**Product**
A small four-wheeled reconnaissance robot, driven by radio, with a removable pan-tilt camera module on its back.

**Who needs it, and why**
Patrols and rescue teams must look into buildings, over walls and under vehicles before anyone goes in. They carry the robot by hand and throw it in if they have to.

**Volume**
100 a year.

**Size and mass**
- At most 400 x 360 mm on the ground, and 320 mm high with the camera module on and the antenna off.
- At most 8.5 kg with the camera module.

**Driving**
- 15 km/h on level ground.
- Turns on the spot on dry tarmac.
- Climbs a 20 degree ramp fully loaded.
- 2 hours at a mean draw of 40 W.
- Without a module it drives either way up, with at least 30 mm under the body.

**Rough use**
- Without a module, it survives a 3 m fall onto its wheels.
- Outdoor use, IP65.

**Seeing**
- Fixed views ahead, astern and to both sides, with visible and infrared light ahead.
- The camera module pans without limit at 60 degrees/s. It tilts at 45 degrees/s from 20 degrees below level to at least 130 degrees above it.

**Modules and service**
- The module position carries 30 N, and other modules will follow.
- Battery, wheels and module change in the field without tools.

**Must mate with**
- The users' 2.4 GHz whip antenna: 337 mm long, TNC thread.

**Our shop and suppliers**
Machining, gear cutting, sheet metal, welding, casting, polymer printing, plastic and rubber moulding, heat treatment, plating, painting and circuit assembly, with the usual catalogue suppliers.

The designer's answer:

**What the throw and the tarmac ask for**

My own mass budget is 6.45 kg. Adding up the pieces as sized gives nearer 7.4 kg, an estimate to be weighed, so I size for 7.4. About 1.2 kg of that is camera dome and antenna, which leaves 6.2 kg to be thrown. A 3 m fall then brings 6.2 x 9.81 x 3 = 182 J, or 46 J a wheel.

Turning on the spot drags all four wheels sideways. With 0.8 friction and a 190 mm wheelbase, the moment is 0.8 x 73 N x 0.095 m = 5.5 N m. Over a 272 mm track that is 20 N a side, or 1.6 N m at an 80 mm wheel radius. With a 30 N module it is 2.0 N m.

**A flat hull between tall wheels**

Driving either way up needs wheels that stand past the hull above and below. The hull is 80 mm thick and the wheels are 160 mm across. That leaves 40 mm under the belly, and 35.5 mm under the two guard ribs when inverted. The wheels reach 19 mm past the nose, so they meet a kerb or a wall first.

A square stance, with 272 mm of wheelbase, would be 432 mm long and need 2.3 N m to turn. The short wheelbase wins on both. Steered front wheels would not turn on the spot, so the two sides run at different speeds.

**The wheel is the suspension**

If a wheel gives only 5 mm, 46 J means a mean force of 9 kN. Sprung arms would need travel in both directions and would fill the hull's sides. Instead, 14 curved spokes, 2.7 mm thick, flex inside the rim. In TPU of 64 Shore D I estimate 34 mm of give at 2.5 kN and 47 J taken. With spokes, ring and rim each 0.1 mm thinner it would be 42 J, which is 4 J short, as their stiffness goes with the cube of their thickness. Upright, that leaves 6 mm under the hull. Inverted, only 1.5 mm is left under the guard ribs. The tyre's own give may use up both, as its lugs are hollow, and has to be worked out.

At 400 wheels a year a two-plate mould is sensible. It asks for draft from a middle parting, and an aluminium hub insert is moulded in. A cored natural-rubber tyre is bonded on.

**Carrying 2.5 kN into the frame**

The tyre's middle lies 32 mm outside a needle bearing, and a 6001 ball bearing sits 35 mm further in. The needle bearing takes 2.5 x 67/35 = 4.8 kN and the 6001 takes 2.3 kN, against its static rating of 2.36 kN. The 15 mm axle, bored 6.1 mm, sees 80 N m / 322 mm³ = 250 MPa at the needle bearing. A landing on the tyre's outer edge brings 400 MPa. The core of case-hardened 16MnCr5 yields at about 600 MPa, and its case gives the needles a hard track. The pulley's keyway leaves only 1.45 mm over the bore, so its notch must be calculated before release.

I keep these forces out of the plastic hull. Two milled aluminium side plates hold the ball bearings, and housings bolted to them hold the needle bearings. At each end a cross-member and a 7 mm tie rod, 48.5 mm apart, join the plates. A wheel's blow becomes 2.5 x 73/48.5 = 3.8 kN of push and pull, or 4.7 kN at the tyre's outer edge. The rod would buckle at about 5.2 kN even if its ends were free to pivot. In an inverted fall it pulls on one M4 screw at each end, which must be of class 12.9 (8.5 kN).

**One motor for each side**

Four wheel motors would need four drivers and four clutches, and a wheel in the air would waste its share. One motor and a belt give a side's whole torque to whichever wheel grips. Two 78 mm motors do not fit end to end in the 126 mm between the plates, so one lies at each end of the hull.

Each is a 100 W motor wound for 7,200 rpm at 12 V, where the pack is nearly empty. A winding for 7,000 rpm at 14.8 V would bring only 12 km/h there. The driver holds the motor to 7,000 rpm, as a full pack's 16.8 V would bring 10,000. A 7:1 gearhead and a 20:40 spur pair bring it to 500 rpm. Its 0.133 N m x 14 x 0.8 gives 1.5 N m lasting, and 3 N m is allowed as a peak.

At that peak a motor takes 18 A, for which the drivers are built. Each draws at most 12 A from the pack, under its 15 A fuse. With 4 A for all else, that makes 28 A of the pack's 30 A.

A landing on a turning wheel must not break teeth, so the large gear drives its axle through six sprung balls. The springs alone hold 280 N x 0.8 x 12.5 mm = 2.8 N m. I expect friction to raise the slip to 4 to 5 N m, and shims set it.

A 15 mm toothed belt drives the other axle. Two idlers on eccentric posts tension it and lead it under the valley in the hull's top.

**A dry hull at 100 a year**

Shells and side covers are sintered PA12 with 3.5 mm walls. Printing allows the battery bay, camera feet and cable hooks to grow from them without tools. Sponge and silicone gaskets close the joints. O-rings and lip seals close the axles, and membrane vents even the pressure.

A sealed hull traps heat. The radio's 6 W goes through a pad into an aluminium panel in the hull's top. The processor's 6 W goes down a 48 x 2 mm aluminium strap into the frame. Over about 70 mm that costs 6 x 0.07/(220 x 0.000096) = 20 degrees. How warm frame and battery then get in the shut hull is still to be worked out.

**Battery, wheels and module by hand**

Eight 18650 cells give 14.8 V x 6 Ah = 89 Wh. The pack pushes up into the belly and clicks behind two ledges, and pinching its two catches frees it. Each wheel sits on a 13 mm hexagon and is held by a push-button ball lock pin.

The module carries two studs. Their cones push a sliding latch aside. A 21 N spring then drives it up 15 degree wedges, which take out the play. A plain notch would rattle, and screws would need a tool. The contacts stay dead until the module's magnet closes a switch.

**The camera dome**

Endless pan rules out a cable loop, so a 12-way slip ring sits in a hollow spindle. A small stepper turns it through a 16:64 belt with 0.04 x 4 = 0.16 N m, against about 0.03 N m of seal drag.

The tilt motor would sit best in a fork cheek. There, only 23.8 mm lies between the inner wall and the shell, and even the short pan motor is 24 mm long without its pulley. So the motor rides in the head and walks round a fixed pulley, and two brass weights balance it. At 0.42 A it gives about 0.044 x 4 = 0.18 N m, against about 0.02 N m of drag in its two seals. The head's lead passes through a hollow trunnion and takes the half turn in a loop.

The metal base, deck and spindle are turned for their bearing and seal seats. Fork, shell and head are sintered PA12.

**Leads and assembly**

Leads along the floor lie in two lanes between battery bay and side plates. The belts' room holds only the side cameras' leads, in closed arms, and the antenna's rigid link. The upper shell's loom and coax mate as it comes down, and the antenna's link mates as the right cover goes on.

Each side is built complete on its plate. The sides are then joined, and motor clamps and boards follow. Next come lower shell, upper shell, covers, battery, wheels and dome. To free a belt, that side's wheels, cover, axle housings and idlers come off from outside.

**Check against the brief**

- Size: met, 350 x 320 mm on the ground (limit 400 x 360) and 286.5 mm high (limit 320).
- Mass: met on the estimate of 7.4 kg (limit 8.5), to be weighed. That is 15% over my own budget.
- Speed: not shown. From a full pack down to 12 V the sum gives 500 rpm x 0.503 m = 15.1 km/h, but a squashed tyre rolls a little slower. It is to be tested. If it falls short, the drivers must allow the motor's full 7,200 rpm, for 15.5 km/h.
- Turning: met for short turns. 2.0 N m is over the lasting 1.5 N m but under the 3 N m peak.
- Ramp: met for short climbs, with the 3 N m peak in reserve. With a 30 N module it needs 91 N x sin 20 = 31 N and about 5 N for rolling drag. The lasting 2 x 1.5/0.08 = 37.5 N leaves almost nothing for the seals' drag, so long climbs are to be tested.
- Endurance: met with a fresh, warm pack, 80 Wh of 89. Below 90% of its charge, through cold or age, it is missed. That needs cells that hold more and still give 15 A each. Cold is to be tested.
- Either way up: clearance met, 40 and 35.5 mm (at least 30). Whether the whip folds flat under the inverted hull is to be tested. It has only 38 mm to bend in, and may need a sprung hinge at its foot.
- 3 m fall: missed by calculation. Flat on four wheels it isn't shown. On my estimate they can take 4 x 47 = 188 J and get 182 J, but with walls 0.1 mm thinner only 168 J. The spokes must be thickened to cover that, and the forces worked out again. A landing on the tyres' outer edges puts 3.6 kN on a 6001 and may dent it, and a fall on one or two wheels grounds the hull. That can crush the lithium cells in its belly, and they may burn. Before release, the inner ball bearings must stand that edge load. A 6301 would, with 4.15 kN, but it is wider than the 11 mm plates and covers the place of its retaining screws, so the plates and all that sits on the axles have to be laid out anew. Skids borne by the frame, not by the printed shell, must meet the ground before the pack does. When two wheels have taken 94 J, 88 J are left for the last 6 mm under the belly. That is 15 kN on average, of which the two wheels still bear 5 kN. How skids, frame and the pack's catches stand it has to be worked out. Drop tests must settle it. The model has neither the stronger ball bearings nor the skids yet.
- IP65: to be tested.
- Fixed views and light: four cameras, and two light boards ahead, each with three white and three infrared lamps. Only one kind is lit at a time, as the lamps have 0.35 A. Coverage is to be tested.
- Pan and tilt: range met, endless and from -25 to 155 degrees (asked: -20 to 130). Speeds are to be tested with cold seals. Pan has no brake.
- Module load: met at rest, as 30 N on the seat's pocketed underside presses on the shell with less than 0.02 N/mm². Against lift, the spring alone holds 21/tan 15 = 78 N. The latch's self-locking depends on friction and is to be tested. If it slips, the wedges must be flatter.
- Changes without tools: met for battery, wheels and module.
- Antenna: met, with a TNC socket.

design.py (build123d, millimetres) builds the pieces and their assembly, and ends with product, the parts list, where each made piece names the folder of its shop programs. Its other words: bodies: what moves as one, the first standing still; joins: how the copies of a body hold; joints: a tree, each at 0 in the pose drawn; stops: copies that meet at the end of a range; couples: gears, screws, belts and cables; rolls: how it runs on the floor; springs: their two ends; cables: drawn only; order: each copy with the way it comes from, and how far; show: about six seconds of the product at work; along: threaded on before the wire is fixed; limbs: a latch, tab or flap that bends as part of its piece; carries: the load of its use; yearly: how many are made in a year; spec: the ratings, loads, sizes and flows of such a product; drives: what moves each axis. Part 1 of 5:

FILE: design.py
import functools
import math

from build123d import *


# ---- Wheels, about the tyre's middle plane
WHEEL_D, WHEELBASE, TRACK = 160, 190, 272
AXLE_Z, AXLE_X = WHEEL_D / 2, WHEELBASE / 2
TYRE_W, TYRE_BORE_R, CARCASS_R = 38, 69, 72.5
LUGS, LUG_STAGGER = 18, 7.5
SHOULDER_LUG, MIDDLE_LUG = (11, 9.5), (8.5, 13)  # along the tread, across it
LUG_FOOT, LUG_DRAFT = 0.8, 5  # how far a shoulder lug spreads at its foot, and its draft
BUTTRESS = (2, 2.5)  # half its length, its height
SHOULDER_CORE, MIDDLE_CORE = (6.5, 3.5, 76.5), (4.5, 9, 75)  # along, across, out to this radius
PETALS = 7
SPOKE_PATH = [(17.5, 4.6), (41, 11.6), (66, 12.2)]
SPOKE_T, RIM_R, RING_R, RING_T, HUB_R = 2.7, 66.4, 53, 2.2, 19.5
HUB_IN, HUB_FLOOR, HUB_RIM, HUB_OUT = -16, 10, 20.5, 24
SPOKE_BACK, RING_FRONT = HUB_IN + 0.5, 16  # the ring is flush with the spokes behind, and sunk in front
WHEEL_DRAFT = math.tan(math.radians(0.6))
INSERT_D, HEX_AF, HEX_D = 20, 13, 14.8  # hexagon drive
BUTTON_D = 15.5
PIN_D, PIN_GRIP, PIN_TIP, PIN_OVER = 6, 10, 6, 7  # ball lock pin 6 x 10
PIN_HEAD, PIN_SINK, PIN_PRESS = (16, 4), 3, 0.04  # its head is pressed into the hub insert, so that it stays with the wheel
PIN_AT = TRACK / 2 + HUB_FLOOR - PIN_SINK
WHEEL_TURN = {"right front": 23, "right rear": 34, "left rear": 0, "left front": 8}
TYRE_TURN = 17

# ---- Hull, about its centre
HULL_H, NOSE_A, WALL = 40, 61, 3.5
DECK_Z, DECK_X = 14, 11
HUMP_X = DECK_X + HULL_H - DECK_Z  # the valley's sides slope at 45 degrees
SHELL_Y, COVER_Y, HULL_Y = 76.5, 77.3, 105
COVER_ROWS = [(COVER_Y, 0, 0), (90, 3.5, 0.5), (99, 8.5, 1.5), (HULL_Y, 14, 3.2)]  # side, drawn in at the nose, drawn in elsewhere
BULKHEAD_X, PANE_X, PANE_T = 137.5, 141, 3
CAMERA_PORT, LAMP_PORT, PORT_R, PORT_BLEND = (60, 32), (17, 32), 6, 1.2
LAMP_Y, PANE_LAP, PANE_SEAL, PANE_SQUEEZE, PANE_GROOVE = 56.5, 1.5, 2, 0.4, 4.6
SPONGE, SPONGE_GAP = 3, 2  # sponge seals, free and squeezed
NOSE_SCREW, NOSE_SEAT = (146.5, 39.5), 10
SHELL_SCREW, SHELL_SEAT, SEAL_FREE, SEAL_T = (88, 68.5), 35, 0.6, 0.5  # a sealing washer is squeezed under each screw that enters a sealed room
PANEL_X, PANEL_SIZE, PANEL_T, PANEL_R = 72, (61, 102), 3, 10
PANEL_SCREWS = [(x - PANEL_X, y) for x in (70, 88) for y in (-39.5, 39.5)]
PANEL_GASKET, PANEL_GASKET_W = (43, 92), 2.5
PANEL_RIBS, PANEL_PITCH, PANEL_GROOVE, PANEL_WELL = 23, 2.5, (1.5, 0.8), (7.5, 1.7)
CREASE = [(43, 52), (54, SHELL_Y)]
GUARD_AT, GUARD = (-100, 57), (7, 30, 4.5)
ANTENNA_AT, ANTENNA_SEAT, ANTENNA_BOSS = (-26, -93), 29, 14
SIDE_EYE_Z, SIDE_PANE, SIDE_PANE_AT, SIDE_CAMERA = -10, (16, 2), 109, (12, 12)
SWITCH_AT, VENT_AT, WELL_Z = (-118, 52), (-118, -52), 32
MIC_AT, MIC_Z = (127, 30), -29
RECEIVER_AT, RECEIVER_LEAN = (121, 31.4), 18  # x and z, under the nose's roof, where nothing of metal is over it
CAMERA_X, CAMERA_FOOT, CAMERA_SCREW_Y = 130.5, -17, 19.5
LIGHT_X, LIGHT_BOARD, LIGHT_PLUG = 134.4, (30, 40), 13.5
LAMP_SIZE, LAMP_ROWS = (3.5, 3.5, 2), (-12.5, -2.5, 7.5)  # the white lamps' heights on a light board; the infrared ones lie between them
RADIO_X, RADIO, THERMAL_PAD = 79, (46, 88, 9), (32, 62)
ROOF, HANGER_X, HANGER_Y = 28.5, (-88, -58, 58, 88, 108), 53.5  # the lane of the upper shell's leads
FLOOR, CLIP_X, CLIP_Y = -34.4, 30, 56.8  # the lanes of the leads on the floor, and the fingers that hold them down
TAIL_ROOM = (45.5, 72, 4.5)  # the tail is hollow between these sides, from this height on
LOOM, LOOM_Y, LOOM_Z, LOOM_TONGUE = (26, 11), 52.5, 2, (22, 7, 5.5)  # the upper shell's leads plug in as it is lowered
COAX_Y, COAX_Z, COAX_PORT, COAX_D = -56.5, 9.8, 5.5, 3.6  # so does the radio's coax, and the antenna as the right cover is pushed on

# ---- Drive of one side: x along the hull, y up, z outward from the hull's middle plane
PLATE_IN, PLATE_T, PLATE_WEB, PLATE_R = 63, 11, 6, 33
PLATE_OUT, WEB_OUT = PLATE_IN + PLATE_T, PLATE_IN + PLATE_WEB
PLATE_PAD_R, PLATE_PAD_X = 31.5, 84
PLATE_VALLEY = (13, 9.8)
PLATE_WINDOWS = [((0, -11.25), (70, 25.5)), ((52, -4.5), (19, 19)), ((-52, -4.5), (19, 19))]
AXLE_BEARING, NEEDLE_BEARING, AXLE_SEAL = (12, 28, 8), (15, 21, 12), (15, 26, 7)  # 6001, HK1512, lip seal
BEARING_IN, BEARING_LIP_D = 65, 24
SHOULDER = BEARING_IN + AXLE_BEARING[2]
RETAINER_R = 17
HOUSING_D, HOUSING_ROOM, HOUSING_L = 58, (44, 24.5), 28.5
HOUSING_CUT, HOUSING_FLAT, HOUSING_FLUTES = -6, -19, (33.5, 18, (60, -60))  # flutes: place, diameter, turns
HOUSING_REACH = (-19.5, 22)  # two more flutes, through which a driver reaches the tie screws
NOSE_D, NOSE_L, NEEDLE_AT, SEAL_AT = 33, 45.5, 31, 38.2
RING_GROOVE, RING_CORD, RING_BORE = (29.6, 31, 3.4), 2.5, 33.6  # diameter, place and width of the groove for an O-ring 29 x 2.5
HOUSING_SCREW_R, HOUSING_SCREW_TURNS, HOUSING_SCREW_HOLE, HOUSING_WELL = 25.5, (30, -30, 90, -90), 4.3, (8, 2.4)
AXLE_IN, AXLE_HOLLOW, HEX_IN, AXLE_OUT = 49.3, 68, TRACK / 2 + HUB_IN, PIN_AT - 0.5
PULLEY_KEY, PULLEY_KEY_AT, HUB_KEY, HUB_KEY_AT = (5, 16, 3), 85, (4, 8, 2.5), 60.6  # DIN 6885: width, length, depth in the shaft
BELT_PITCH, BELT_TEETH, BELT_W, PULLEY_TEETH, BELT_AT = 5, 102, 15, 24, 86.5
IDLER_D, IDLER_L, IDLER_AT, IDLER_THROW = 30, 17, (50, 15), 1.6  # the two eccentrics take up 1.6 mm of belt either way
POST_D, POST_HEAD, POST_FLATS, POST_SPACER = 10, (15, 2.5), 13, (13, 4)
MODULE, PINION_TEETH, GEAR_TEETH, BACKLASH = 1, 20, 40, 0.08
MOTOR_X = AXLE_X - MODULE * (PINION_TEETH + GEAR_TEETH) / 2
MOTOR_D, MOTOR_L, MOTOR_FACE, MOTOR_PILOT, MOTOR_PCD, MOTOR_SHAFT = 36, 78, 43, 22, 28, 8
PINION_W, PINION_AT, PINION_KEY, PINION_BORE = 10, 50.5, (2, 1), MOTOR_SHAFT + 0.02
GEAR_W, GEAR_WEB, GEAR_RECESS_D = 8, 3, 32
CLUTCH_FACE, CLUTCH_D, CLUTCH_T, CLUTCH_SLEEVE = 59.5, 32, 3, (18, 3)
BALLS, BALL_D, BALL_R, BALL_SEAT_D = 6, 4, 12.5, 2.5
BALL_AT = CLUTCH_FACE - math.sqrt(BALL_D**2 - BALL_SEAT_D**2) / 2
PRESSURE_DISC = (30, 12.2, 1.5)
DISC_SPRING = (25, 12.2, 0.7, 1.42)  # DIN 2093 C 25, 1.6 high when free: 280 N; greased, the clutch slips at 4 to 5 N m
SHIM = (12.1, 18, 0.5)  # DIN 988, picked from 0.1 to 1 thick to set the slip torque
CLIP_AT = BALL_AT - BALL_D / 2 - PRESSURE_DISC[2] - 2 * DISC_SPRING[3] - SHIM[2]
MOUNT, MOUNT_FLOOR, MOUNT_CHANNEL, MOUNT_LEG_X, MOUNT_BACK = (36, 48), 4, 29, 9, 2
MOUNT_NOTCH = ((16.2, 21.7), 13)  # passes the tie rod
MOUNT_SCREWS = [(-5, y) for y in (19.25, -19.25)]
MOUNT_DOWELS = [(2, y) for y in (19.25, -19.25)]
READER_X, READER_SCREW_Y, READER_T = -72, 9, 8
COVER_SCREWS = [(70, 28), (-70, 28), (40, -28), (-40, -28)]
CUP_FACE, CUP_WALL, CUP_EAR, CUP_TURNS = 47.8, 1.2, (4.7, 7, 2), (60, -60)  # guards over the axles' inner ends; ear: how far out, how wide, how thick
GEAR_CUP_R, ENCODER_CUP_R = 22, 17.2
ARM_FOOT, ARM_BLADE, ARM_SCREWS = (9, 2.5), (11, 6), [(0, 5.6), (0, -28.5)]  # carries a side camera between the belt's runs

# ---- Each end of the frame
BEAM_W, BEAM_T, BEAM_Z, BEAM_SCREW_X = 28, 8, -28.5, 9.5
BEAM_POCKET, BEAM_POCKET_AT, BEAM_NOTCH = (13, 44, 5.5), (3.2, -6), (8, 26)  # the notch passes the battery's finger well
TIE_D, TIE_AT, TIE_SINK, TIE_THREAD = 7, (79.5, 20), 1, 12.5
FLOOR_SCREW, FLOOR_SEAT = (54, 22), 37.2  # hangs the battery bay on the cross-member
CLAMP_Y, CLAMP_W, CLAMP_T, CLAMP_SCREW_X, CLAMP_EAR, CLAMP_GAP, CLAMP_CROWN = 22, 48, 10, 21, 14, 0.8, 2.7
TRAY_X, TRAY_T, TRAY_W, TRAY_TOP, TRAY_TOE = 91, 2, 82, 22, 58
TRAY_SCREWS = [(MOTOR_X + x, y) for x in (-2, 9) for y in (-33, 33)]
TRAY_WINDOW = (56, 28)
BOARD, BOARD_T, BOARD_Z, BOARD_HOLES = (82, 50), 1.6, -4, (37, 21)
BUFFER_L, STANDOFF_L = 6, 12
DRIVER_X = TRAY_X + TRAY_T + BUFFER_L
STACK_X = DRIVER_X + BOARD_T + STANDOFF_L
POWER_PLUG, BUS_PLUG, PHASE_PLUG, HALL_PLUG, ENCODER_PLUG, BATTERY_PLUG = -10, 9.5, -8.9, 6, 0.6, 7  # up the boards' short edges
HARNESS_PLUG, MODULE_PLUG = 23.5, 8  # along the power board's top
BATTERY_INSET, LINK_INSET = 4, 8  # two plugs stand back from the edge, for their leads to turn clear of the plate and the gear
LEAD_PITCH, LEAD_INSET = 6, 4.5  # the holes in which a driver's supply leads are soldered
PROCESSOR, GAP_PAD = (64, 42, 6), (44, 36, 2, 1.6)  # the pad free and squeezed
STRAP_W, STRAP_T, STRAP_Z, STRAP_SCREWS = 48, 2, (-34, -17.5, 16), [(12, -22.5), (-12, -22.5)]  # its bottom, 3 under the boards, and the tops of its short and long leg
STRAP_RADIUS = 7  # its front bend follows the nose
STRAP_X = STACK_X + BOARD_T + PROCESSOR[2] + GAP_PAD[3]

# ---- Battery, in a bay that opens downward
SKID_T = 2
PACK, PACK_Z, PACK_WALL, PACK_FLOOR, PACK_LID = (73, 85, 43.5), SKID_T - HULL_H, 2.5, 1.5, 2
PACK_RIB, PACK_RIB_X = (2, 2), 29  # the cells lie on two ribs, clear of a dent in the floor
PACK_KEY, PACK_KEY_Y = (1.7, 4), -25
CELLS = (66.6, 75, 37.6)  # eight 18650 in their sleeve
PACK_PLUG_AT, PACK_PLUG, PACK_FLANGE = (-25, -36.5), (14, 6.6), (17, 1)
PACK_PLUG_GAP, PACK_PINS = 2, (3.5, 7, 6)  # the lid meets the bay's roof after 1 mm, and so before the connector bottoms; pins: diameter, pitch, length
PACK_REBATE = (2.8, 1)
BAY_PLAY, BAY_WALL, BAY_ROOF = 0.5, 2.5, PACK_Z + PACK[2] - PACK_REBATE[1] + SPONGE_GAP
CATCH_W, CATCH_T, CATCH_GAP, CATCH_ROOT, CATCH_FILLET, CATCH_TURN = 26, 2.9, 3.9, (-1.5, 3.5), 2.5, 5.2  # a spring catch at each end of the pack
HOOK, HOOK_Z, HOOK_LEAD, CATCH_LIP = 2, -26, 25, (1.6, 2)
CATCH_X = PACK[0] / 2 + CATCH_GAP + CATCH_T
FINGER_WELL = (54.5, -29, 18)  # how far out and up it reaches, and its width

# ---- Module seat under the dome
SEAT, SEAT_T, SEAT_Z, SEAT_R, SEAT_SCREW = 80, 10, 32, 10, 30
SEAT_POCKETS, SEAT_ROOF = [((32.5, 0), (10, 46)), ((14.5, -23), (19, 26)), ((17.5, 20), (13, 23))], 2.5
STUD_X, STUD_D, STUD_NECK, STUD_TIP, STUD_LAND = 18, 10, 5, 3.6, 0.6
STUD_PLAY, STUD_SLOT = 0.15, 1  # one stud lies in a hole, the other in a slot
STUD_CAM, STUD_WEDGE = 22, 15  # its nose pushes the latch aside; the latch then runs up the back of its head, draws it down and locks itself
STUD_LEAD = (0.7, 0.6)  # a bevel leads the latch onto that back, though the dome stand 0.7 high
SOCKET_Y, SOCKET_D, SOCKET_TOP = 13, 16, 5  # flat pads, on which the dome's spring pins land with 1.2 of stroke to spare either way
PLUG_NOSE, PLUG_D, CONTACTS, CONTACT_D, CONTACT_L, CONTACT_R = (15, 3), 12, 8, 1.5, 9, 3.5  # the nose lets the dome on one way round only
SEAT_DRAIN = (5, 4, 5.5)  # a gutter from the socket: place, width, depth
REED, REED_AT, REED_MAGNET, REED_MAGNET_AT = (14, 4, 3), (-15, 25), (10, 3), (-21, 25)  # the socket is dead until the dome's magnet is over this switch
LATCH_T, LATCH_Z, LATCH_W, LATCH_BACK, LATCH_PLAY = 2, 0.2, 50, -10, 0.15
LATCH_NOTCH, LATCH_BITE, LATCH_TRAVEL, LATCH_SPARE = 5.7, 2, 3, 0.5  # spare: how much further it can close, to take up tolerances and wear
LATCH_ARM, LATCH_TAB, LATCH_BEND = (9, 19, 70), 10, 3
SPRING_D, SPRING_WIRE, SPRING_Y, SPRING_FREE = 5.5, 0.8, (-35, LATCH_BACK), 36  # 21 N on a latch of 19 g
SPRING_Z, SPRING_SLOT = LATCH_Z + LATCH_T / 2, SPRING_D + 0.6

# ---- Dome, from the underside of its base
DOME_X, DOME_Z = -36, AXLE_Z + SEAT_Z + SEAT_T
PAN, TILT = -13, 29
TILT_LIMITS = (-25, 155)  # from level
BASE_R, BASE_H, SKIRT_Z, SKIRT_H = 60, 39.5, 40, 10.5
DOME_R, TILT_Z, DOME_WALL = 57.5, 107, 2.5
HEAD_Y, SLOT_Y, SLOT_Z, SLOT_R, SLOT_BLEND = 27.5, 28.2, 58, 22, 1
EYE_D, EYE_X, EYE_BEVEL = 34, 50.5, 2.5
VENT_TURN, VENT_Z, VENT_D, VENT_BEVEL = 22, 14, 23, 1.7

# ---- Inside the dome
BASE_BORE_R, BASE_FLOOR, BASE_LIP = 55.5, 4, (56.9, 44)
BASE_POCKET, BASE_POCKET_R = (41, 31, 1.5), 8.5  # under the pan motor
DECK_AT, DECK_T, DECK_BOSS = 27, 3, (33, 16)
DECK_POSTS = (49.5, (90, 200, 340))
DECK_WINDOW_R, DECK_WINDOW_D, DECK_WINDOW_TURNS = 36, 27, (8, 59, 121, 172)
PAN_SLOT, TILT_SLOT = 1.2, 1.6  # the motors slide so far to tension their belts
DOME_BEARING, SPACER_L = (17, 26, 5), 8  # 6803
STEPPER, STEPPER_L, STEPPER_HOLES, STEPPER_PILOT, STEPPER_SHAFT, STEPPER_FLAT = 28, (24, 31.5), 23, 22, (5, 13.5), 2  # NEMA 11: pan, tilt
STEPPER_THREAD = 2.5  # the depth of the M2.5 holes in a NEMA 11 face
FINE_PITCH, FINE_W, SMALL_TEETH, LARGE_TEETH = 2, 6, 16, 64
PAN_TEETH, PAN_MOTOR_R, TILT_TEETH, TILT_MOTOR_R = 79, 35.7, 75, 31.2  # each belt, and the centres that it gives; the pan pulley turns outside the lid's seal seat
LARGE_HUB, LARGE_W, SMALL_AT = (19.5, 2), 7, 4
PAN_SEAL, PAN_SEAL_Z = (40, 47, 4), 41.2  # a springless lip seal, greased: about 5 N on the spindle's flange, 0.03 N m
BASE_LID_Z, BASE_LID_T, BASE_LID_RIM, BASE_LID_WELL = 40, 1.8, 45, (6.5, 2.2)
BASE_RING, BASE_GROOVE = (108, 1.5), (108.7, 2)  # O-ring; its groove's diameter and width
SPINDLE_FOOT, SPINDLE_TOP, SPINDLE_BORE, SPINDLE_WELL, SPINDLE_SLOT = 9.5, 45.7, 12.5, (20, 1.5), (5, 3, 18.3)  # slot: wide, deep, long
SPINDLE_FLANGE = (PAN_SEAL[0], SPINDLE_TOP - DECK_AT - DECK_T - LARGE_HUB[1] - LARGE_W)
YOKE_SCREW_R, YOKE_SEAT, YOKE_FLOOR, YOKE_WALL, YOKE_BOSS, YOKE_HUB = 16, 48.5, 51, 3, 9, 52
BUMPER_R, BUMPER_D, BUMPER_GAP = 51.5, 7, 0.5  # six pads land on the base in a roll-over, and spare the pan bearings
DRAIN_W, DRAIN_Z, CHEEK_DRAIN = 4, 47.5, (16, 38)
CHEEK_CABLE_Y, CHEEK_CABLE_Z, CHEEK_PLUG = 47.5, 47.5, (9, 22)
SHELL_SCREW_Z, SHELL_SCREW_TURNS = 59, (140, 220)
CHIN_Z = 52.5
SLIP_RING, SLIP_CORE, SLIP_AT, SLIP_LEAD = 18, (5.9, 14, 4), 18, 2.6  # the capsule's length; the core's diameter, and its length inside and outside it; the capsule's foot; its twelve leads
SLIP_STEP, SLIP_FLAT, STAY_PLAY = 0.5, 0.7, 0.2  # the shoulder in the spindle that the capsule is pushed up to; the core's flat, and its play in the stay
STAY_R, STAY_TURN, STAY_W, STAY_ARM, STAY_JAWS, SLIP_EXIT = 22.8, 35, 5.5, (6.3, 8.8), (9, 4.4), -32  # the stay holds the core from turning; the leads leave between its jaws
TILT_SEAL, SEAL_BOSS = (20, 26, 4), (31, 4.5)  # a springless lip seal outside each tilt bearing, greased: about 0.01 N m each
TRUNNION_FLANGE, TRUNNION_PILOT, TRUNNION_SCREW_R, TRUNNION_BORE = (35, 2), TILT_SEAL[0], 14.5, 14
HEAD_VENT_AT, VENT_WALL = (0, -34), 1.8
WEIGHT, WEIGHT_R, WEIGHT_TURN, WEIGHT_BED = (12, 30), 46.3, 25, 20  # two brass weights beside the lens balance the tilt motor
HEAD_WALL, LID_R, LID_SCREW_R, LID_SCREW_TURNS = 3.5, 48.8, 42, (55, 125, 235, 305)
LID_OPENING, LID_FLANGE, LID_WELL, HEAD_SEAT = 93.4, 1.5, (5.2, 2.3), DOME_BEARING[1] + 0.06
STOP_R, STOP_TURN, STOP_BOSS, HOME_R, PAN_HOME_TURN = 34, -60, 6, 41, 212
TILT_MOTOR_FACE, TILT_PLATE_T, TILT_PLATE_SCREW = 8.5, 3, (-27.5, 20.5)
ZOOM_W, ZOOM_SCREW = 25, (18, 10)
DOME_BOARD = [(25, -2), (50, -2), (50, 14), (41, 32), (27, 44.5), (-27, 44.5), (-41, 32), (-50, 14), (-50, -2), (-25, -2), (-25, 12), (-17, 19), (17, 19), (25, 12)]
DOME_BOARD_HOLES, DOME_BOARD_Z = [(45, 3), (-45, 3), (0, 40.2)], 9
DOME_EDGE_PLUG, DOME_TOP_PLUG = 33.1, (42, 12)

BEARING_PRESS, JOURNAL_PRESS, BOND = 0.02, 0.01, 0.02  # seats N7, journals k5, and the play of a seat with retaining compound
EDGE_THREAD, FRAME_THREAD, HOUSING_THREAD, DOWEL_D = 9, 11.2, 8, 3.02

PITCH = {2.5: 0.45, 3: 0.5, 4: 0.7, 5: 0.8}
CLEARANCE = {2.2: 2.5, 2.5: 2.9, 2.9: 3.3, 3: 3.4, 4: 4.5}
PILOT = {2.2: 1.75, 2.9: 2.3}
UP, DOWN = (0, 0, 1), (0, 0, -1)
MIN = (Align.CENTER, Align.CENTER, Align.MIN)
MAX = (Align.CENTER, Align.CENTER, Align.MAX)


def polar(r, degrees):
    return r * math.cos(math.radians(degrees)), r * math.sin(math.radians(degrees))


def ring_of(r, count, first=0):
    return [polar(r, first + 360 * k / count) for k in range(count)]


def corners(x, y):
    return [(x, y), (-x, y), (-x, -y), (x, -y)]


def on(points, z, way=UP):
    """Places on the level z that face way."""
    return Locations(*[Plane((x, y, z), x_dir=(1, 0, 0), z_dir=way) for x, y in points])


def facing(way, points):
    return Locations(*[Plane(point, z_dir=way) for point in points])


def bore(d, depth):
    Cylinder(d / 2, depth, align=MAX, mode=Mode.SUBTRACT)


def boss(d, height):
    Cylinder(d / 2, height, align=MIN)


def tapped(d, depth):
    """A blind thread, and the drill's run-out under it."""
    bore(d, depth)
    bore(d - PITCH[d], depth + 2.5 * PITCH[d])


def slab(size, radius, low, high, at=(0, 0)):
    """A block with round upright corners."""
    with BuildPart() as block:
        with BuildSketch(Plane.XY.offset(low)):
            with Locations(at):
                RectangleRounded(*size, radius)
        extrude(amount=high - low)
    return block.part


def frame_of(size, wide, radius, low, high, at=(0, 0)):
    """A strip of this width round the edge of a slab."""
    with BuildPart() as frame:
        add(slab(size, radius, low, high, at))
        add(slab((size[0] - 2 * wide, size[1] - 2 * wide), max(radius - wide, 0.5), low, high, at), mode=Mode.SUBTRACT)
    return frame.part


def section(points):
    """The half section (radius, z) of a round piece."""
    with BuildSketch(Plane.XZ) as half:
        with BuildLine():
            Polyline(*points, close=True)
        make_face()
    return half.sketch


def tube(inner, outer, length, edge=0.0):
    """The half section of a plain ring, with its outer edges broken by edge."""
    r, big = inner / 2, outer / 2
    return [(r, 0), (big - edge, 0), (big, edge), (big, length - edge), (big - edge, length), (r, length)] if edge else [(r, 0), (big, 0), (big, length), (r, length)]


# ---------------------------------------------------------------- Wheels


def spoke(side):
    """One curved blade of a petal, thickest at the mould's parting."""
    with BuildPart() as blade:
        for z in (-HUB_OUT - 1, 0, HUB_OUT + 1):
            with BuildSketch(Plane.XY.offset(z)):
                with BuildLine(mode=Mode.PRIVATE) as path:
                    ThreePointArc(*[(x, side * y) for x, y in SPOKE_PATH])
                SlotArc(path.edge(), SPOKE_T - 2 * abs(z) * WHEEL_DRAFT)
        loft(ruled=True)
    return blade.part


def drafted_ring(inner, outer, low, high):
    return section([(inner, 0), (inner - low * WHEEL_DRAFT, low), (outer + low * WHEEL_DRAFT, low), (outer, 0), (outer - high * WHEEL_DRAFT, high), (inner + high * WHEEL_DRAFT, high)])


def make_wheel():
    edge, bore = TYRE_W / 2, INSERT_D / 2
    with BuildPart() as wheel:
        with PolarLocations(0, PETALS):
            add([spoke(1), spoke(-1)])
        with BuildSketch(Plane.XZ):  # the spokes rise out of the hub's funnel, bulge outward and dish in behind
            with BuildLine():
                foot, crest = (HUB_R - 1, HUB_RIM - 0.3), (HUB_R + 7, HUB_OUT)
                RadiusArc(foot, crest, 11)
                ThreePointArc(crest, (46, 22.5), (RIM_R + 2.2, edge - 1))
                Polyline((RIM_R + 2.2, edge - 1), (RIM_R + 2.2, 1 - edge), (RING_R + 3, SPOKE_BACK), (HUB_R - 1, SPOKE_BACK), foot)
            make_face()
        revolve(axis=Axis.Z, mode=Mode.INTERSECT)
        revolve(drafted_ring(RIM_R, TYRE_BORE_R + 0.1, -edge, edge), Axis.Z)
        revolve(drafted_ring(RING_R - RING_T / 2, RING_R + RING_T / 2, SPOKE_BACK, RING_FRONT), Axis.Z)
        hub = [(bore, HUB_IN), (HUB_R + HUB_IN * WHEEL_DRAFT, HUB_IN), (HUB_R, 0), (HUB_R - HUB_RIM * WHEEL_DRAFT, HUB_RIM), (HUB_R - 1.4, HUB_RIM), (bore - 1, HUB_FLOOR + 1.5), (bore - 1, HUB_FLOOR), (bore, HUB_FLOOR)]
        revolve(section(hub), Axis.Z)
        with BuildPart(mode=Mode.PRIVATE) as pocket:  # cores the hub out from behind
            revolve(section([(12.3, HUB_IN), (17.1, HUB_IN), (16.7, HUB_FLOOR + 5.5), (12.7, HUB_FLOOR + 1.5)]), Axis.Z)
            with BuildPart(mode=Mode.PRIVATE) as rib:
                with BuildSketch(Plane.YZ):
                    Polygon((-0.9, HUB_IN), (0.9, HUB_IN), (1.4, HUB_OUT), (-1.4, HUB_OUT), align=None)
                extrude(amount=HUB_R)
            with PolarLocations(0, PETALS):
                add(rib.part, mode=Mode.SUBTRACT)
        add(pocket.part, mode=Mode.SUBTRACT)
    return wheel.part


def make_tyre():
    edge, high = TYRE_W / 2, WHEEL_D / 2
    (long, wide), (mid_long, mid_wide) = SHOULDER_LUG, MIDDLE_LUG
    with BuildPart() as shoulder:  # notched like a bow tie, with a sipe and a low buttress
        with BuildSketch(Plane.YZ.offset(CARCASS_R - 1.5)):
            u, inner, outer = long / 2 + LUG_FOOT, edge - wide - LUG_FOOT, edge + LUG_FOOT
            Polygon((-u, inner), (0, inner + 2.3), (u, inner), (u, outer), (0, outer - 1.7), (-u, outer), align=None)
        extrude(amount=high - CARCASS_R + 1.5, taper=LUG_DRAFT)
        with Locations((CARCASS_R, -long / 2 - BUTTRESS[0] / 2, edge - wide / 2)):
            Box(2 * BUTTRESS[1], 2 * BUTTRESS[0], wide - 1)
        with Locations((high, 0, edge - wide / 2)):
            Box(2.4, 2 * long, 1, mode=Mode.SUBTRACT)
        mirror(about=Plane.XY)
    with BuildPart() as middle:  # split in two, each half with a sipe
        for r, grow in ((CARCASS_R - 1.5, 1.8), (high, 0)):
            with BuildSketch(Plane.YZ.offset(r)):
                Rectangle(mid_long + grow, mid_wide + grow)
        loft()
        with Locations((high, 0, 0)):
            Box(6, 2 * mid_long, 2, mode=Mode.SUBTRACT)
        with Locations((high, 0, mid_wide / 4 + 0.5), (high, 0, -mid_wide / 4 - 0.5)):
            Box(2.4, mid_long - 3, 1.4, mode=Mode.SUBTRACT)
    with BuildPart() as tyre:
        Cylinder(CARCASS_R, TYRE_W)
        with PolarLocations(0, LUGS):
            add(shoulder.part)
        with PolarLocations(0, LUGS, LUG_STAGGER):
            add(middle.part)
        Cylinder(high - 0.02, TYRE_W, mode=Mode.INTERSECT)
        Cylinder(TYRE_BORE_R, 2 * TYRE_W, mode=Mode.SUBTRACT)
        for turn, levels, (*size, top) in ((0, (edge - wide / 2, wide / 2 - edge), SHOULDER_CORE), (LUG_STAGGER, (0,), MIDDLE_CORE)):
            with PolarLocations(0, LUGS, turn):  # the lugs are cored from inside, for an even wall that cushions a throw
                with Locations(*[(top, 0, z) for z in levels]):
                    Box(top - TYRE_BORE_R + 1, *size, align=(Align.MAX, Align.CENTER, Align.CENTER), mode=Mode.SUBTRACT)
    return tyre.part


def hub_insert_section():
    top, seat = HUB_FLOOR - HUB_IN, (PIN_HEAD[0] - PIN_PRESS) / 2
    return [(HEX_AF / 2, 0), (INSERT_D / 2, 0), (INSERT_D / 2, top), (seat + 0.3, top), (seat, top - 0.3), (seat, top - PIN_SINK), (HEX_AF / 2, top - PIN_SINK)]


def make_hub_insert():  # knurled, and moulded into the wheel
    with BuildPart() as insert:
        revolve(section(hub_insert_section()), Axis.Z)
        with BuildSketch():
            RegularPolygon(HEX_AF / 2 + 0.05, 6, major_radius=False)
        extrude(amount=HUB_FLOOR - HUB_IN, mode=Mode.SUBTRACT)
    return insert.part


# ---------------------------------------------------------------- Hull


def hull_outline(nose=0.0, inset=0.0):
    """The hull from the side: elliptical ends and two humps, drawn in by nose at the ends and by inset elsewhere."""
    a, b, shift = NOSE_A - nose, HULL_H - inset, inset * math.tan(math.pi / 8)
    with BuildSketch() as outline:
        Rectangle(WHEELBASE, 2 * b)
        with Locations((AXLE_X, 0), (-AXLE_X, 0)):
            Ellipse(a, b)
        Polygon((DECK_X + shift, DECK_Z - inset), (HUMP_X + shift, b), (-HUMP_X - shift, b), (-DECK_X - shift, DECK_Z - inset), align=None, mode=Mode.SUBTRACT)
        fillet([v for v in outline.vertices() if abs(v.X) < AXLE_X / 2], 8)
    return outline.sketch


def recess(size, y):
    """A flared window recess in the nose, and the opening behind it."""
    with BuildPart() as cut:
        for x, flare in ((PANE_X + PANE_T, (0, 0)), (AXLE_X + NOSE_A + 1, (5, 4))):
            with BuildSketch(Plane.YZ.offset(x)):
                with Locations((y, 0)):
                    RectangleRounded(size[0] + flare[0], size[1] + flare[1], PORT_R + flare[1] / 2)
        loft()
        with BuildSketch(Plane.YZ.offset(PANE_X + PANE_T)):
            with Locations((y, 0)):
                RectangleRounded(*size, PORT_R)
        extrude(amount=-12)
    return cut.part


@functools.cache
def cover_skin(wall=0.0):
    """A side cover's outer body along z, or with wall the room in it."""
    with BuildPart() as skin:
        for side, nose, inset in COVER_ROWS:
            with BuildSketch(Plane.XY.offset(side)):
                add(hull_outline(nose + 1.2 * wall, inset + wall))
        loft()
    return skin.part


def room_outline(extra=0.0):
    """The room inside the hull, between the two bulkheads."""
    with BuildSketch() as room:
        add(hull_outline(WALL + extra, WALL + extra))
        Rectangle(2 * (BULKHEAD_X - extra), 4 * HULL_H, mode=Mode.INTERSECT)
    return room.sketch


def ports(end):
    return [(CAMERA_PORT, 0)] + [(LAMP_PORT, y) for y in (LAMP_Y, -LAMP_Y) if end == "nose"]


def pane_outline(size, grow=0.0):
    with BuildSketch() as pane:
        RectangleRounded(size[0] + 2 * (PANE_LAP + grow), size[1] + 2 * (PANE_LAP + grow), PORT_R + PANE_LAP + grow)
    return pane.sketch


def seal_outline(end, squeeze=0.0):
    """A strip along the shells' joint that opens into a frame round each window."""
    with BuildSketch() as seal:
        Rectangle(2 * SHELL_Y, 2 * (PANE_SEAL - squeeze))
        for size, y in ports(end):
            with Locations((y, 0)):
                add(pane_outline(size, PANE_SEAL - squeeze))
    return seal.sketch


def gasket_outline(end, squeeze=0.0):
    with BuildSketch() as gasket:
        add(seal_outline(end, squeeze))
        for size, y in ports(end):
            with Locations((y, 0)):
                add(pane_outline(size), mode=Mode.SUBTRACT)
    return gasket.sketch


@functools.cache
def hull_body():
    """Both shells in one: skin, bulkheads, windows and screw wells."""
    with BuildPart() as hull:
        with BuildSketch(Plane.XZ):
            add(hull_outline())
            add(room_outline(), mode=Mode.SUBTRACT)
        extrude(amount=SHELL_Y, both=True)
        for y, way in ((TAIL_ROOM[0], -1), (-TAIL_ROOM[0], 1)):
            with BuildSketch(Plane.XZ.offset(-y)):
                add(hull_outline(WALL, WALL))
                split(bisect_by=Plane.YZ.offset(1 - BULKHEAD_X), keep=Keep.BOTTOM)
                Rectangle(4 * BULKHEAD_X, 2 * TAIL_ROOM[2], mode=Mode.SUBTRACT)
            extrude(amount=way * (TAIL_ROOM[1] - TAIL_ROOM[0]), mode=Mode.SUBTRACT)
        for y in (LAMP_Y, -LAMP_Y):  # slots for the light boards
            with Locations((LIGHT_X + 0.8, y, 0)):
                Box(5.6, LIGHT_BOARD[0] + 4, LIGHT_BOARD[1] + 4)
                Box(BOARD_T + 0.5, LIGHT_BOARD[0] + 0.6, LIGHT_BOARD[1] + 0.8, mode=Mode.SUBTRACT)
            with Locations((BULKHEAD_X, y, 0)):  # they hold only the boards' edges, so that the lamps' heat gets away
                Box(6, LIGHT_BOARD[0] - 3, LIGHT_BOARD[1] - 3, align=(Align.MAX, Align.CENTER, Align.CENTER), mode=Mode.SUBTRACT)
        for end, turn in (("nose", 0), ("tail", 180)):
            with BuildPart(mode=Mode.PRIVATE) as openings:
                with BuildSketch(Plane.YZ.offset(PANE_X - 0.3)):
                    add(seal_outline(end, PANE_SQUEEZE))
                extrude(amount=PANE_T + 0.3)
                with BuildSketch(Plane.YZ.offset(PANE_X + PANE_T)):  # a channel behind it, into which the squeezed gasket spreads
                    add(gasket_outline(end, PANE_SEAL / 2))
                extrude(amount=-PANE_GROOVE)
                add([recess(size, y) for size, y in ports(end)])
            add(openings.part, rotation=(0, 0, turn), mode=Mode.SUBTRACT)
        on_skin = lambda p: abs(math.hypot((abs(p.X) - AXLE_X) / NOSE_A, p.Z / HULL_H) - 1) < 1e-3 and abs(p.X) > PANE_X and abs(p.Y) < SHELL_Y - 1
        fillet([edge for edge in hull.edges() if all(on_skin(edge @ t) for t in (0, 0.5, 1))], PORT_BLEND)
        for way in (UP, DOWN):
            with on(corners(*SHELL_SCREW), way[2] * PLATE_R, way):
                boss(11.6, HULL_H - PLATE_R - 1)
            with on(corners(*SHELL_SCREW), way[2] * HULL_H, way):
                bore(8.2, HULL_H - SHELL_SEAT)
                bore(CLEARANCE[4], HULL_H - PLATE_R)
        with on(corners(*NOSE_SCREW), HULL_H):
            bore(7, HULL_H - NOSE_SEAT)
            bore(CLEARANCE[3], 2 * HULL_H)
    return hull.part


def panel_outline(grow=0.0):
    with BuildSketch() as panel:
        Rectangle(PANEL_SIZE[0] + 2 * grow, PANEL_SIZE[1] + 2 * grow)
        fillet(panel.vertices().group_by(Axis.X)[-1], PANEL_R + grow)
        fillet(panel.vertices().group_by(Axis.X)[0], 2 + grow)
    return panel.sketch


VALLEY, LOOM_TOP, COAX_AT, COAX_TOP = DECK_Z - WALL - 5, DECK_Z - WALL - 0.5, (ANTENNA_AT[0], COAX_Y), COAX_Z + 12
RECEIVER_ON = Pos(RECEIVER_AT[0], 0, RECEIVER_AT[1]) * Rot(0, RECEIVER_LEAN, 0)
STUD_KNEE = LATCH_Z - (LATCH_BITE - STUD_LEAD[0]) * math.tan(math.radians(STUD_WEDGE))  # where the back of a stud's head meets its bevel, from the seat's underside
STUD_BACK = STUD_KNEE - STUD_LEAD[1]
STUD_HEAD = round((STUD_D - STUD_TIP) / 2 / math.tan(math.radians(STUD_CAM)) + STUD_LAND - STUD_BACK, 1)


def make_upper_shell():
    seat, ledge = (DOME_X, 0), HULL_H - PANEL_T - WALL
    seat_screws = [(DOME_X + x, y) for x, y in corners(SEAT_SCREW, SEAT_SCREW)]
    studs = [(DOME_X + x, 0) for x in (STUD_X, -STUD_X)]
    with BuildPart(mode=Mode.PRIVATE) as solid:
        with BuildSketch(Plane.XZ):
            add(hull_outline(0.5, 0.5))
        extrude(amount=SHELL_Y, both=True)
    with BuildPart(mode=Mode.PRIVATE) as room:
        with BuildSketch(Plane.XZ):
            add(room_outline(-0.5))
        extrude(amount=SHELL_Y, both=True)
    with BuildPart() as shell:
        add(hull_body())
        split(bisect_by=Plane.XY, keep=Keep.TOP)
        # a level plinth for the module seat, half sunk in the rear hump
        add(slab((SEAT + 2, SEAT + 2), SEAT_R + 1, 0, SEAT_Z, seat) - room.part)
        add(slab((SEAT + 2 + 2 * WALL,) * 2, SEAT_R + 1 + WALL, SEAT_Z - WALL, HULL_H, seat) & solid.part)
        add(slab((SEAT + 2 - 2 * WALL,) * 2, SEAT_R + 1 - WALL, 0, SEAT_Z - WALL, seat), mode=Mode.SUBTRACT)
        add(slab((SEAT + 2, SEAT + 2), SEAT_R + 1, SEAT_Z, HULL_H + 1, seat), mode=Mode.SUBTRACT)
        with on(seat_screws, SEAT_Z - 1, DOWN):
            boss(10, 7.5)
        with on(studs, SEAT_Z - 1, DOWN):
            boss(STUD_D + 6, STUD_HEAD + 2)
        with on(seat_screws, SEAT_Z):
            bore(5, 7)
        with on(studs, SEAT_Z):
            bore(STUD_D + 1, STUD_HEAD + 0.7)
        with on([(DOME_X, SOCKET_Y)], SEAT_Z):
            bore(SOCKET_D + 0.2, WALL)
        with Locations((DOME_X, sum(SPRING_Y) / 2, SEAT_Z + SPRING_Z)):
            Box(SPRING_SLOT, SPRING_Y[1] - SPRING_Y[0], SPRING_SLOT, mode=Mode.SUBTRACT)
        # hooks for the leads, which are pressed in sideways under the roof; seats for the loom's plug and the coax's
        for side, places in ((1, [(x, HANGER_Y, ROOF) for x in HANGER_X]), (-1, [(HANGER_X[2], -HANGER_Y, ROOF), (0, -HANGER_Y, VALLEY)])):
            for x, y, z in places:
                with Locations((x, y, z - 3.5)):
                    Box(3, 14, (HULL_H if x else DECK_Z) - z + 1, align=MIN)
                with Locations((x, y, z)):
                    Box(3, 10.4, 3.6, mode=Mode.SUBTRACT)
                with Locations((x, y + side * 6, z + 1.3)):
                    Box(3, 3, 1, mode=Mode.SUBTRACT)
        add(slab((LOOM[0] + 4, LOOM[1] + 2.4), 2, LOOM_TOP - 1.5, HULL_H, (0, LOOM_Y)) & solid.part)
        add(slab([v + 0.3 for v in LOOM], 1, 0, LOOM_TOP, (0, LOOM_Y)), mode=Mode.SUBTRACT)
        add(slab((10.5, 10.5), 5, COAX_TOP - 3.4, HULL_H, COAX_AT) & solid.part)
        with on([COAX_AT], COAX_TOP):
            bore(7.2, 4)
        # the ribbed panel lies flush on a ledge, over a gasket in a groove
        with BuildSketch(Plane.XY.offset(ledge)):
            with Locations((PANEL_X, 0)):
                add(panel_outline(2.5))
        extrude(amount=WALL + 1)
        with BuildSketch(Plane.XY.offset(HULL_H - PANEL_T)):
            with Locations((PANEL_X, 0)):
                add(panel_outline(0.3))
        extrude(amount=PANEL_T, mode=Mode.SUBTRACT)
        add(frame_of([v + 1.1 for v in PANEL_GASKET], PANEL_GASKET_W + 1.1, 6.55, HULL_H - PANEL_T - SPONGE_GAP, HULL_H, (RADIO_X, 0)), mode=Mode.SUBTRACT)
        add(slab((THERMAL_PAD[0] + 0.5, THERMAL_PAD[1] + 0.5), 1, ledge, HULL_H, (RADIO_X, 0)), mode=Mode.SUBTRACT)
        with on([(PANEL_X + x, y) for x, y in PANEL_SCREWS], HULL_H):
            bore(CLEARANCE[3], HULL_H - ledge)
        for side in (1, -1):  # a crease from the panel to each side, and a guard rib on the rear hump
            with BuildSketch(Plane.XY.offset(HULL_H - 0.6)):
                (x0, y0), (x1, y1) = CREASE
                Polygon(*[(x0 - 0.5, side * y0), (x0 + 0.5, side * y0), (x1 + 0.5, side * y1), (x1 - 0.5, side * y1)][::side], align=None)
            extrude(amount=1, mode=Mode.SUBTRACT)
            with BuildSketch(Plane.XY.offset(HULL_H - 1.5)):
                with Locations((GUARD_AT[0], side * GUARD_AT[1])):
                    RectangleRounded(*GUARD[:2], 2)
            extrude(amount=GUARD[2] + 1.5, taper=12)
        # wells for the main switch and the vent, and a pad for the satellite receiver
        add([slab((21, 21), 10, WELL_Z - 3, HULL_H, at) & solid.part for at in (SWITCH_AT, VENT_AT)])
        add(RECEIVER_ON * slab((27, 27), 2, 0, WALL) & solid.part)
        with on([SWITCH_AT, VENT_AT], HULL_H):
            bore(16.5, HULL_H - WELL_Z)
            bore(12.3, HULL_H - WELL_Z + 3)
    return shell.part


def catch_room(wall):
    """At the front of the bay: the way for a catch, a ledge for its hook, and a well for the finger under it."""
    way, hook, (well, well_z, finger) = CATCH_X + BAY_PLAY + wall, CATCH_X + HOOK + BAY_PLAY + wall, FINGER_WELL
    low = -HULL_H + (1 if wall else 0)
    with BuildPart() as room:
        with BuildSketch(Plane.XZ):
            for x, bottom, top in ((way, low, BAY_ROOF + wall), (hook, HOOK_Z - wall, HOOK_Z + 7 + wall), (hook, low, well_z + wall)):
                Polygon((0, bottom), (x, bottom), (x, top), (0, top), align=None)
        extrude(amount=CATCH_W / 2 + BAY_PLAY + wall, both=True)
        with Locations((0, 0, low)):
            Box(well + wall, finger + 2 * (BAY_PLAY + wall), well_z + wall - low, align=(Align.MIN, Align.CENTER, Align.MIN))
    return room.part


FLOOR_SCREWS = [FLOOR_SCREW, (-FLOOR_SCREW[0], -FLOOR_SCREW[1])]
BAY_SIDE = PACK[1] / 2 + BAY_PLAY + BAY_WALL
PACK_SOCKET_TOP = PACK_LID + 1.5  # from the lid's underside
PACK_PLUG_Z = PACK_Z + PACK[2] - PACK_LID + PACK_SOCKET_TOP + PACK_PLUG_GAP


def make_lower_shell():
    bay = (PACK[0] + 2 * BAY_PLAY, PACK[1] + 2 * BAY_PLAY)
    key, keyway = (PACK[0] / 2, PACK_KEY_Y), (2 * (PACK_KEY[0] + BAY_PLAY), PACK_KEY[1] + 2 * BAY_PLAY)
    feet = corners(CAMERA_X, CAMERA_SCREW_Y)
    with BuildPart() as shell:
        add(hull_body())
        split(bisect_by=Plane.XY, keep=Keep.BOTTOM)
        add(slab([v + 2 * BAY_WALL for v in bay], 6, 1 - HULL_H, BAY_ROOF + BAY_WALL))
        add(slab([v + 2 * BAY_WALL for v in keyway], 1, 1 - HULL_H, BAY_ROOF + BAY_WALL, key))
        with PolarLocations(0, 2):
            add(catch_room(BAY_WALL))
        with on(FLOOR_SCREWS, 1 - HULL_H):
            boss(12, 4.2)
            boss(7.5, HULL_H - 1 + BEAM_Z - BEAM_T / 2)
        add(slab((PACK_FLANGE[0] + 4, PACK_PLUG[1] + 5), 2, BAY_ROOF, PACK_PLUG_Z + 2.5, PACK_PLUG_AT))
        add(slab(bay, 3.5, -HULL_H, BAY_ROOF), mode=Mode.SUBTRACT)
        add(slab(keyway, 0.5, -HULL_H, BAY_ROOF, key), mode=Mode.SUBTRACT)
        with PolarLocations(0, 2):
            add(catch_room(0), mode=Mode.SUBTRACT)
        with on(FLOOR_SCREWS, -HULL_H, DOWN):
            bore(8.2, HULL_H - FLOOR_SEAT)
            bore(CLEARANCE[4], 10)
        add(slab((PACK_FLANGE[0] + 0.2, PACK_PLUG[1] + 1.2), 1, BAY_ROOF, PACK_PLUG_Z + PACK_FLANGE[1], PACK_PLUG_AT), mode=Mode.SUBTRACT)
        add(slab([v + 0.2 for v in PACK_PLUG], 1, BAY_ROOF, PACK_PLUG_Z + 3, PACK_PLUG_AT), mode=Mode.SUBTRACT)
        # a bracket for the loom's socket, fingers over the leads on the floor, and room for the heat strap's bend
        add(slab((LOOM[0] + 6, 2 * (LOOM_Y - BAY_SIDE + 1)), 1, LOOM_Z - 11, LOOM_Z - 6, (0, LOOM_Y)))
        add(slab([v + 0.3 for v in LOOM], 1, LOOM_Z - 11, LOOM_Z, (0, LOOM_Y)), mode=Mode.SUBTRACT)
        with Locations(*[(x, y, FLOOR + 1.7) for x, y in corners(CLIP_X, (BAY_SIDE - 1 + CLIP_Y) / 2)]):
            Box(4, CLIP_Y - BAY_SIDE + 1, 1.6, align=MIN)
        with Locations((STRAP_X - STRAP_RADIUS, 0, STRAP_Z[0] + STRAP_T + STRAP_RADIUS)):
            Cylinder(STRAP_RADIUS + STRAP_T + 0.7, STRAP_W + 1.4, rotation=(90, 0, 0), mode=Mode.SUBTRACT)
        with on(feet, CAMERA_FOOT, DOWN):
            boss(7.5, 13)
        with on(feet, CAMERA_FOOT):
            bore(PILOT[2.9], 9)
        with on([MIC_AT], MIC_Z + 3, DOWN):
            boss(10, 6)
        with on([MIC_AT], MIC_Z + 3):
            bore(6.2, 3)
            bore(4.4, 12)
        with BuildSketch(Plane.XY.offset(-NOSE_SEAT)):
            with Locations(*corners(*NOSE_SCREW)):
                RegularPolygon(2.9, 6, major_radius=False)
        extrude(amount=-HULL_H, mode=Mode.SUBTRACT)
    return shell.part


def housing_screws(turns=HOUSING_SCREW_TURNS):
    """Round both axles of a side."""
    return [(end * (AXLE_X + x), y) for end in (1, -1) for x, y in (polar(HOUSING_SCREW_R, turn) for turn in turns)]

def make_left_cover():
    inner, axles = HULL_Y - WALL, [(AXLE_X, 0), (-AXLE_X, 0)]
    with BuildPart() as cover:
        add(cover_skin())
        add(cover_skin(WALL) & slab((2 * WHEELBASE, 4 * HULL_H), 1, 0, inner), mode=Mode.SUBTRACT)
        with BuildSketch(Plane.XY.offset(COVER_Y)):  # a rim with the gasket's groove, and a lip that enters the shells
            add(hull_outline(1.5, 1.5))
            add(room_outline(2.2), mode=Mode.SUBTRACT)
        extrude(amount=SHELL_Y + SPONGE_GAP + 2 - COVER_Y)
        with BuildSketch(Plane.XY.offset(COVER_Y)):
            add(hull_outline(1.4, 1.1))
            add(room_outline(0.5), mode=Mode.SUBTRACT)
        extrude(amount=SHELL_Y + SPONGE_GAP - COVER_Y, mode=Mode.SUBTRACT)
        with BuildSketch(Plane.XY.offset(COVER_Y)):
            add(room_outline(0.5))
            add(room_outline(2.2), mode=Mode.SUBTRACT)
        extrude(amount=PLATE_OUT + 0.4 - COVER_Y)
        with on(COVER_SCREWS, WEB_OUT):
            boss(11, inner - WEB_OUT + 1)
        with on(axles, inner):
            boss(NOSE_D + 7, 8.5)
        with on([(0, SIDE_EYE_Z)], inner):
            boss(SIDE_PANE[0] + 6, SIDE_PANE_AT + SIDE_PANE[1] + 1 - inner)
        with on(COVER_SCREWS, HULL_Y):
            bore(8.2, inner - WEB_OUT)
            bore(CLEARANCE[4], HULL_Y - WEB_OUT)
        with on(housing_screws([0]), HULL_Y):
            bore(CLEARANCE[4], WALL)
        with on(axles, HULL_Y + 6):
            bore(RING_BORE, 10)
        with on(axles, inner):
            Cone(RING_BORE / 2 + 0.8, RING_BORE / 2, 1.5, align=MIN, mode=Mode.SUBTRACT)
        with on([(0, SIDE_EYE_Z)], SIDE_PANE_AT + 4):
            bore(SIDE_PANE[0] + 0.2, 4)
            bore(SIDE_CAMERA[0] + 1, 12)
        with on([(0, SIDE_EYE_Z)], inner):  # the cover slides over the side camera's nose
            Cone(SIDE_CAMERA[0] / 2 + 2, SIDE_CAMERA[0] / 2 + 0.5, 2, align=MIN, mode=Mode.SUBTRACT)
    return cover.part


def make_right_cover():
    """The left cover with a seat for the antenna in its rear slope, and a lug that holds its rigid link over the belt."""
    foot = (ANTENNA_AT[0], ANTENNA_SEAT - ANTENNA_BOSS, -ANTENNA_AT[1])
    with BuildPart(mode=Mode.PRIVATE) as backing:
        with facing((0, 1, 0), [(foot[0], ANTENNA_SEAT - 4, foot[2])]):
            boss(20, 15)
        with Locations((foot[0], COAX_Z - 4, foot[2] - 10)):
            Box(8, HULL_H, 5, align=(Align.CENTER, Align.MIN, Align.CENTER))
        add(cover_skin(1), mode=Mode.INTERSECT)
    with BuildPart() as cover:
        add([make_left_cover(), backing.part])
        with facing((0, 1, 0), [(foot[0], HULL_H + 1, foot[2])]):
            bore(17, HULL_H + 1 - ANTENNA_SEAT)
        with facing((0, 1, 0), [foot]):  # the socket's flange seals on this boss all round
            boss(16, ANTENNA_BOSS)
        with facing((0, 1, 0), [(foot[0], ANTENNA_SEAT, foot[2])]):
            bore(10.3, ANTENNA_BOSS)
        with on([(foot[0], COAX_Z)], foot[2]):
            bore(COAX_D + 0.2, 13)
    return cover.part


def make_side_gasket():
    with BuildPart() as gasket:
        with BuildSketch():
            add(hull_outline(1.6, 1.25))
            add(room_outline(0.3), mode=Mode.SUBTRACT)
        extrude(amount=SPONGE)
    return gasket.part


def window_gasket(end):
    with BuildPart() as gasket:
        extrude(gasket_outline(end), PANE_T)
    return gasket.part


def make_nose_gasket():
    return window_gasket("nose")


def make_tail_gasket():
    return window_gasket("tail")


def make_camera_window():
    with BuildPart() as window:
        extrude(pane_outline(CAMERA_PORT), PANE_T)
    return window.part


def make_lamp_window():
    with BuildPart() as window:
        extrude(pane_outline(LAMP_PORT), PANE_T)
    return window.part


def make_side_window():
    with BuildPart() as window:
        boss(*SIDE_PANE)
    return window.part


def make_nose_panel():
    with BuildPart() as panel:
        extrude(panel_outline(), PANEL_T)
        with BuildSketch(Plane.XY.offset(PANEL_T)):
            with GridLocations(PANEL_PITCH, 0, PANEL_RIBS, 1):
                Rectangle(PANEL_GROOVE[0], 2 * PANEL_SIZE[1])
        extrude(amount=-PANEL_GROOVE[1], mode=Mode.SUBTRACT)
        with BuildSketch(Plane.XY.offset(PANEL_T)):
            with Locations(*PANEL_SCREWS):
                RectangleRounded(PANEL_WELL[0], PANEL_WELL[0], 1.6)
        extrude(amount=-PANEL_WELL[1], mode=Mode.SUBTRACT)
        with on(PANEL_SCREWS, PANEL_T):
            bore(CLEARANCE[3], PANEL_T)
    return panel.part


def make_panel_gasket():
    return frame_of(PANEL_GASKET, PANEL_GASKET_W, 6, 0, SPONGE)


def make_thermal_pad():
    return slab(THERMAL_PAD, 2, 0, WALL + 0.5)


# ---------------------------------------------------------------- Battery and module seat


def catch_outline():
    """A catch on the pack's front, from the side and about the hull's centre: root, leaf, hook with its lead-in, and a lip for the finger."""
    wall, inner, (low, high), (lip, lip_h), tip = PACK[0] / 2 - 1, CATCH_X - CATCH_T, CATCH_ROOT, CATCH_LIP, 1 - HULL_H
    lead = HOOK_Z + 1 + HOOK / math.tan(math.radians(HOOK_LEAD))
    hook = [(CATCH_X, HOOK_Z), (CATCH_X + HOOK, HOOK_Z), (CATCH_X + HOOK, HOOK_Z + 1), (CATCH_X, lead)]
    with BuildSketch(Plane.XZ) as catch:
        Polygon((wall, low), (inner, low), (inner, tip), (CATCH_X + lip, tip), (CATCH_X + lip, tip + lip_h), (CATCH_X, tip + lip_h), *hook, (CATCH_X, high - 2), (CATCH_X - 2, high), (wall, high), align=None)
        fillet(catch.vertices().sort_by_distance((inner, low, 0))[0], CATCH_FILLET)
    return catch.sketch


def make_battery_case():
    """Pushed in, it clicks behind two ledges."""
    high = PACK[2] - PACK_LID
    with BuildPart() as case:
        add(slab(PACK[:2], 3, 0, high))
        with Locations((0, 0, -PACK_Z)):
            with PolarLocations(0, 2):
                add(extrude(catch_outline(), CATCH_W / 2, both=True, mode=Mode.PRIVATE))
        add(slab((2 * PACK_KEY[0], PACK_KEY[1]), 0.8, 0, high, (PACK[0] / 2, PACK_KEY_Y)))
        add(slab((PACK[0] - 2 * PACK_WALL, PACK[1] - 2 * PACK_WALL), 1, PACK_FLOOR, PACK[2]), mode=Mode.SUBTRACT)
        with Locations((PACK_RIB_X, 0, PACK_FLOOR), (-PACK_RIB_X, 0, PACK_FLOOR)):
            Box(PACK_RIB[0], PACK[1] - PACK_WALL, PACK_RIB[1], align=MIN)
    return case.part


def make_skid_plate():  # bonded under the pack, flush with the belly
    return slab(PACK[:2], 3, 0, SKID_T)


def make_battery_lid():  # its raised face is the pack's stop against the bay's roof
    with BuildPart() as lid:
        add(slab(PACK[:2], 3, 0, PACK_LID - PACK_REBATE[1]))
        add(slab([v - 2 * PACK_REBATE[0] for v in PACK[:2]], 1, 0, PACK_LID))
        for side, long in ((1, PACK[0] - 2 * PACK_WALL - 0.6), (-1, 30)):  # tongues that enter the case
            add(slab((long, 1.1), 0.5, -2, 0, (0, side * (PACK[1] / 2 - PACK_WALL - 0.85))))
        add(slab([v + 0.2 for v in PACK_PLUG], 1, 0, PACK_LID, PACK_PLUG_AT), mode=Mode.SUBTRACT)
        add(slab((PACK_FLANGE[0] + 0.8, PACK_PLUG[1] + 0.2), 1, PACK_LID - PACK_FLANGE[1], PACK_LID, PACK_PLUG_AT), mode=Mode.SUBTRACT)
    return lid.part


def make_battery_seal():  # lies in the lid's rebate and shuts the contacts in
    return frame_of([v - 0.4 for v in PACK[:2]], PACK_REBATE[0] - 0.5, 3, 0, SPONGE)


def latch_pocket():
    """The room under the seat in which the latch slides."""
    low, high, (left, right, _) = LATCH_BACK - LATCH_TRAVEL, LATCH_NOTCH_Y + LATCH_SPARE, LATCH_ARM
    with BuildSketch() as pocket:
        with Locations((0, low)):
            RectangleRounded(LATCH_W + 2 * LATCH_PLAY, high - low, 1.8, align=(Align.CENTER, Align.MIN))
        RectangleRounded(right + LATCH_PLAY, SOCKET_Y + 10, 1.8, align=(Align.MIN, Align.MIN))
        with Locations(((left + right) / 2, 0)):
            Rectangle(right - left + 2 * LATCH_PLAY, SEAT / 2 + 10, align=(Align.CENTER, Align.MIN))
    return pocket.sketch


LATCH_NOTCH_Y = LATCH_NOTCH + LATCH_BITE - STUD_D / 2
SPRING_BED = ((SPRING_SLOT, SPRING_Y[1] - SPRING_Y[0] + 2), 1.6, 0, SPRING_Z + SPRING_SLOT / 2, (0, sum(SPRING_Y) / 2 + 1))


def stud_holes():
    with BuildSketch() as holes:
        with Locations((STUD_X, 0)):
            Circle(STUD_D / 2)
        with Locations((-STUD_X, 0)):
            SlotCenterToCenter(STUD_SLOT, STUD_D)
    return holes.sketch
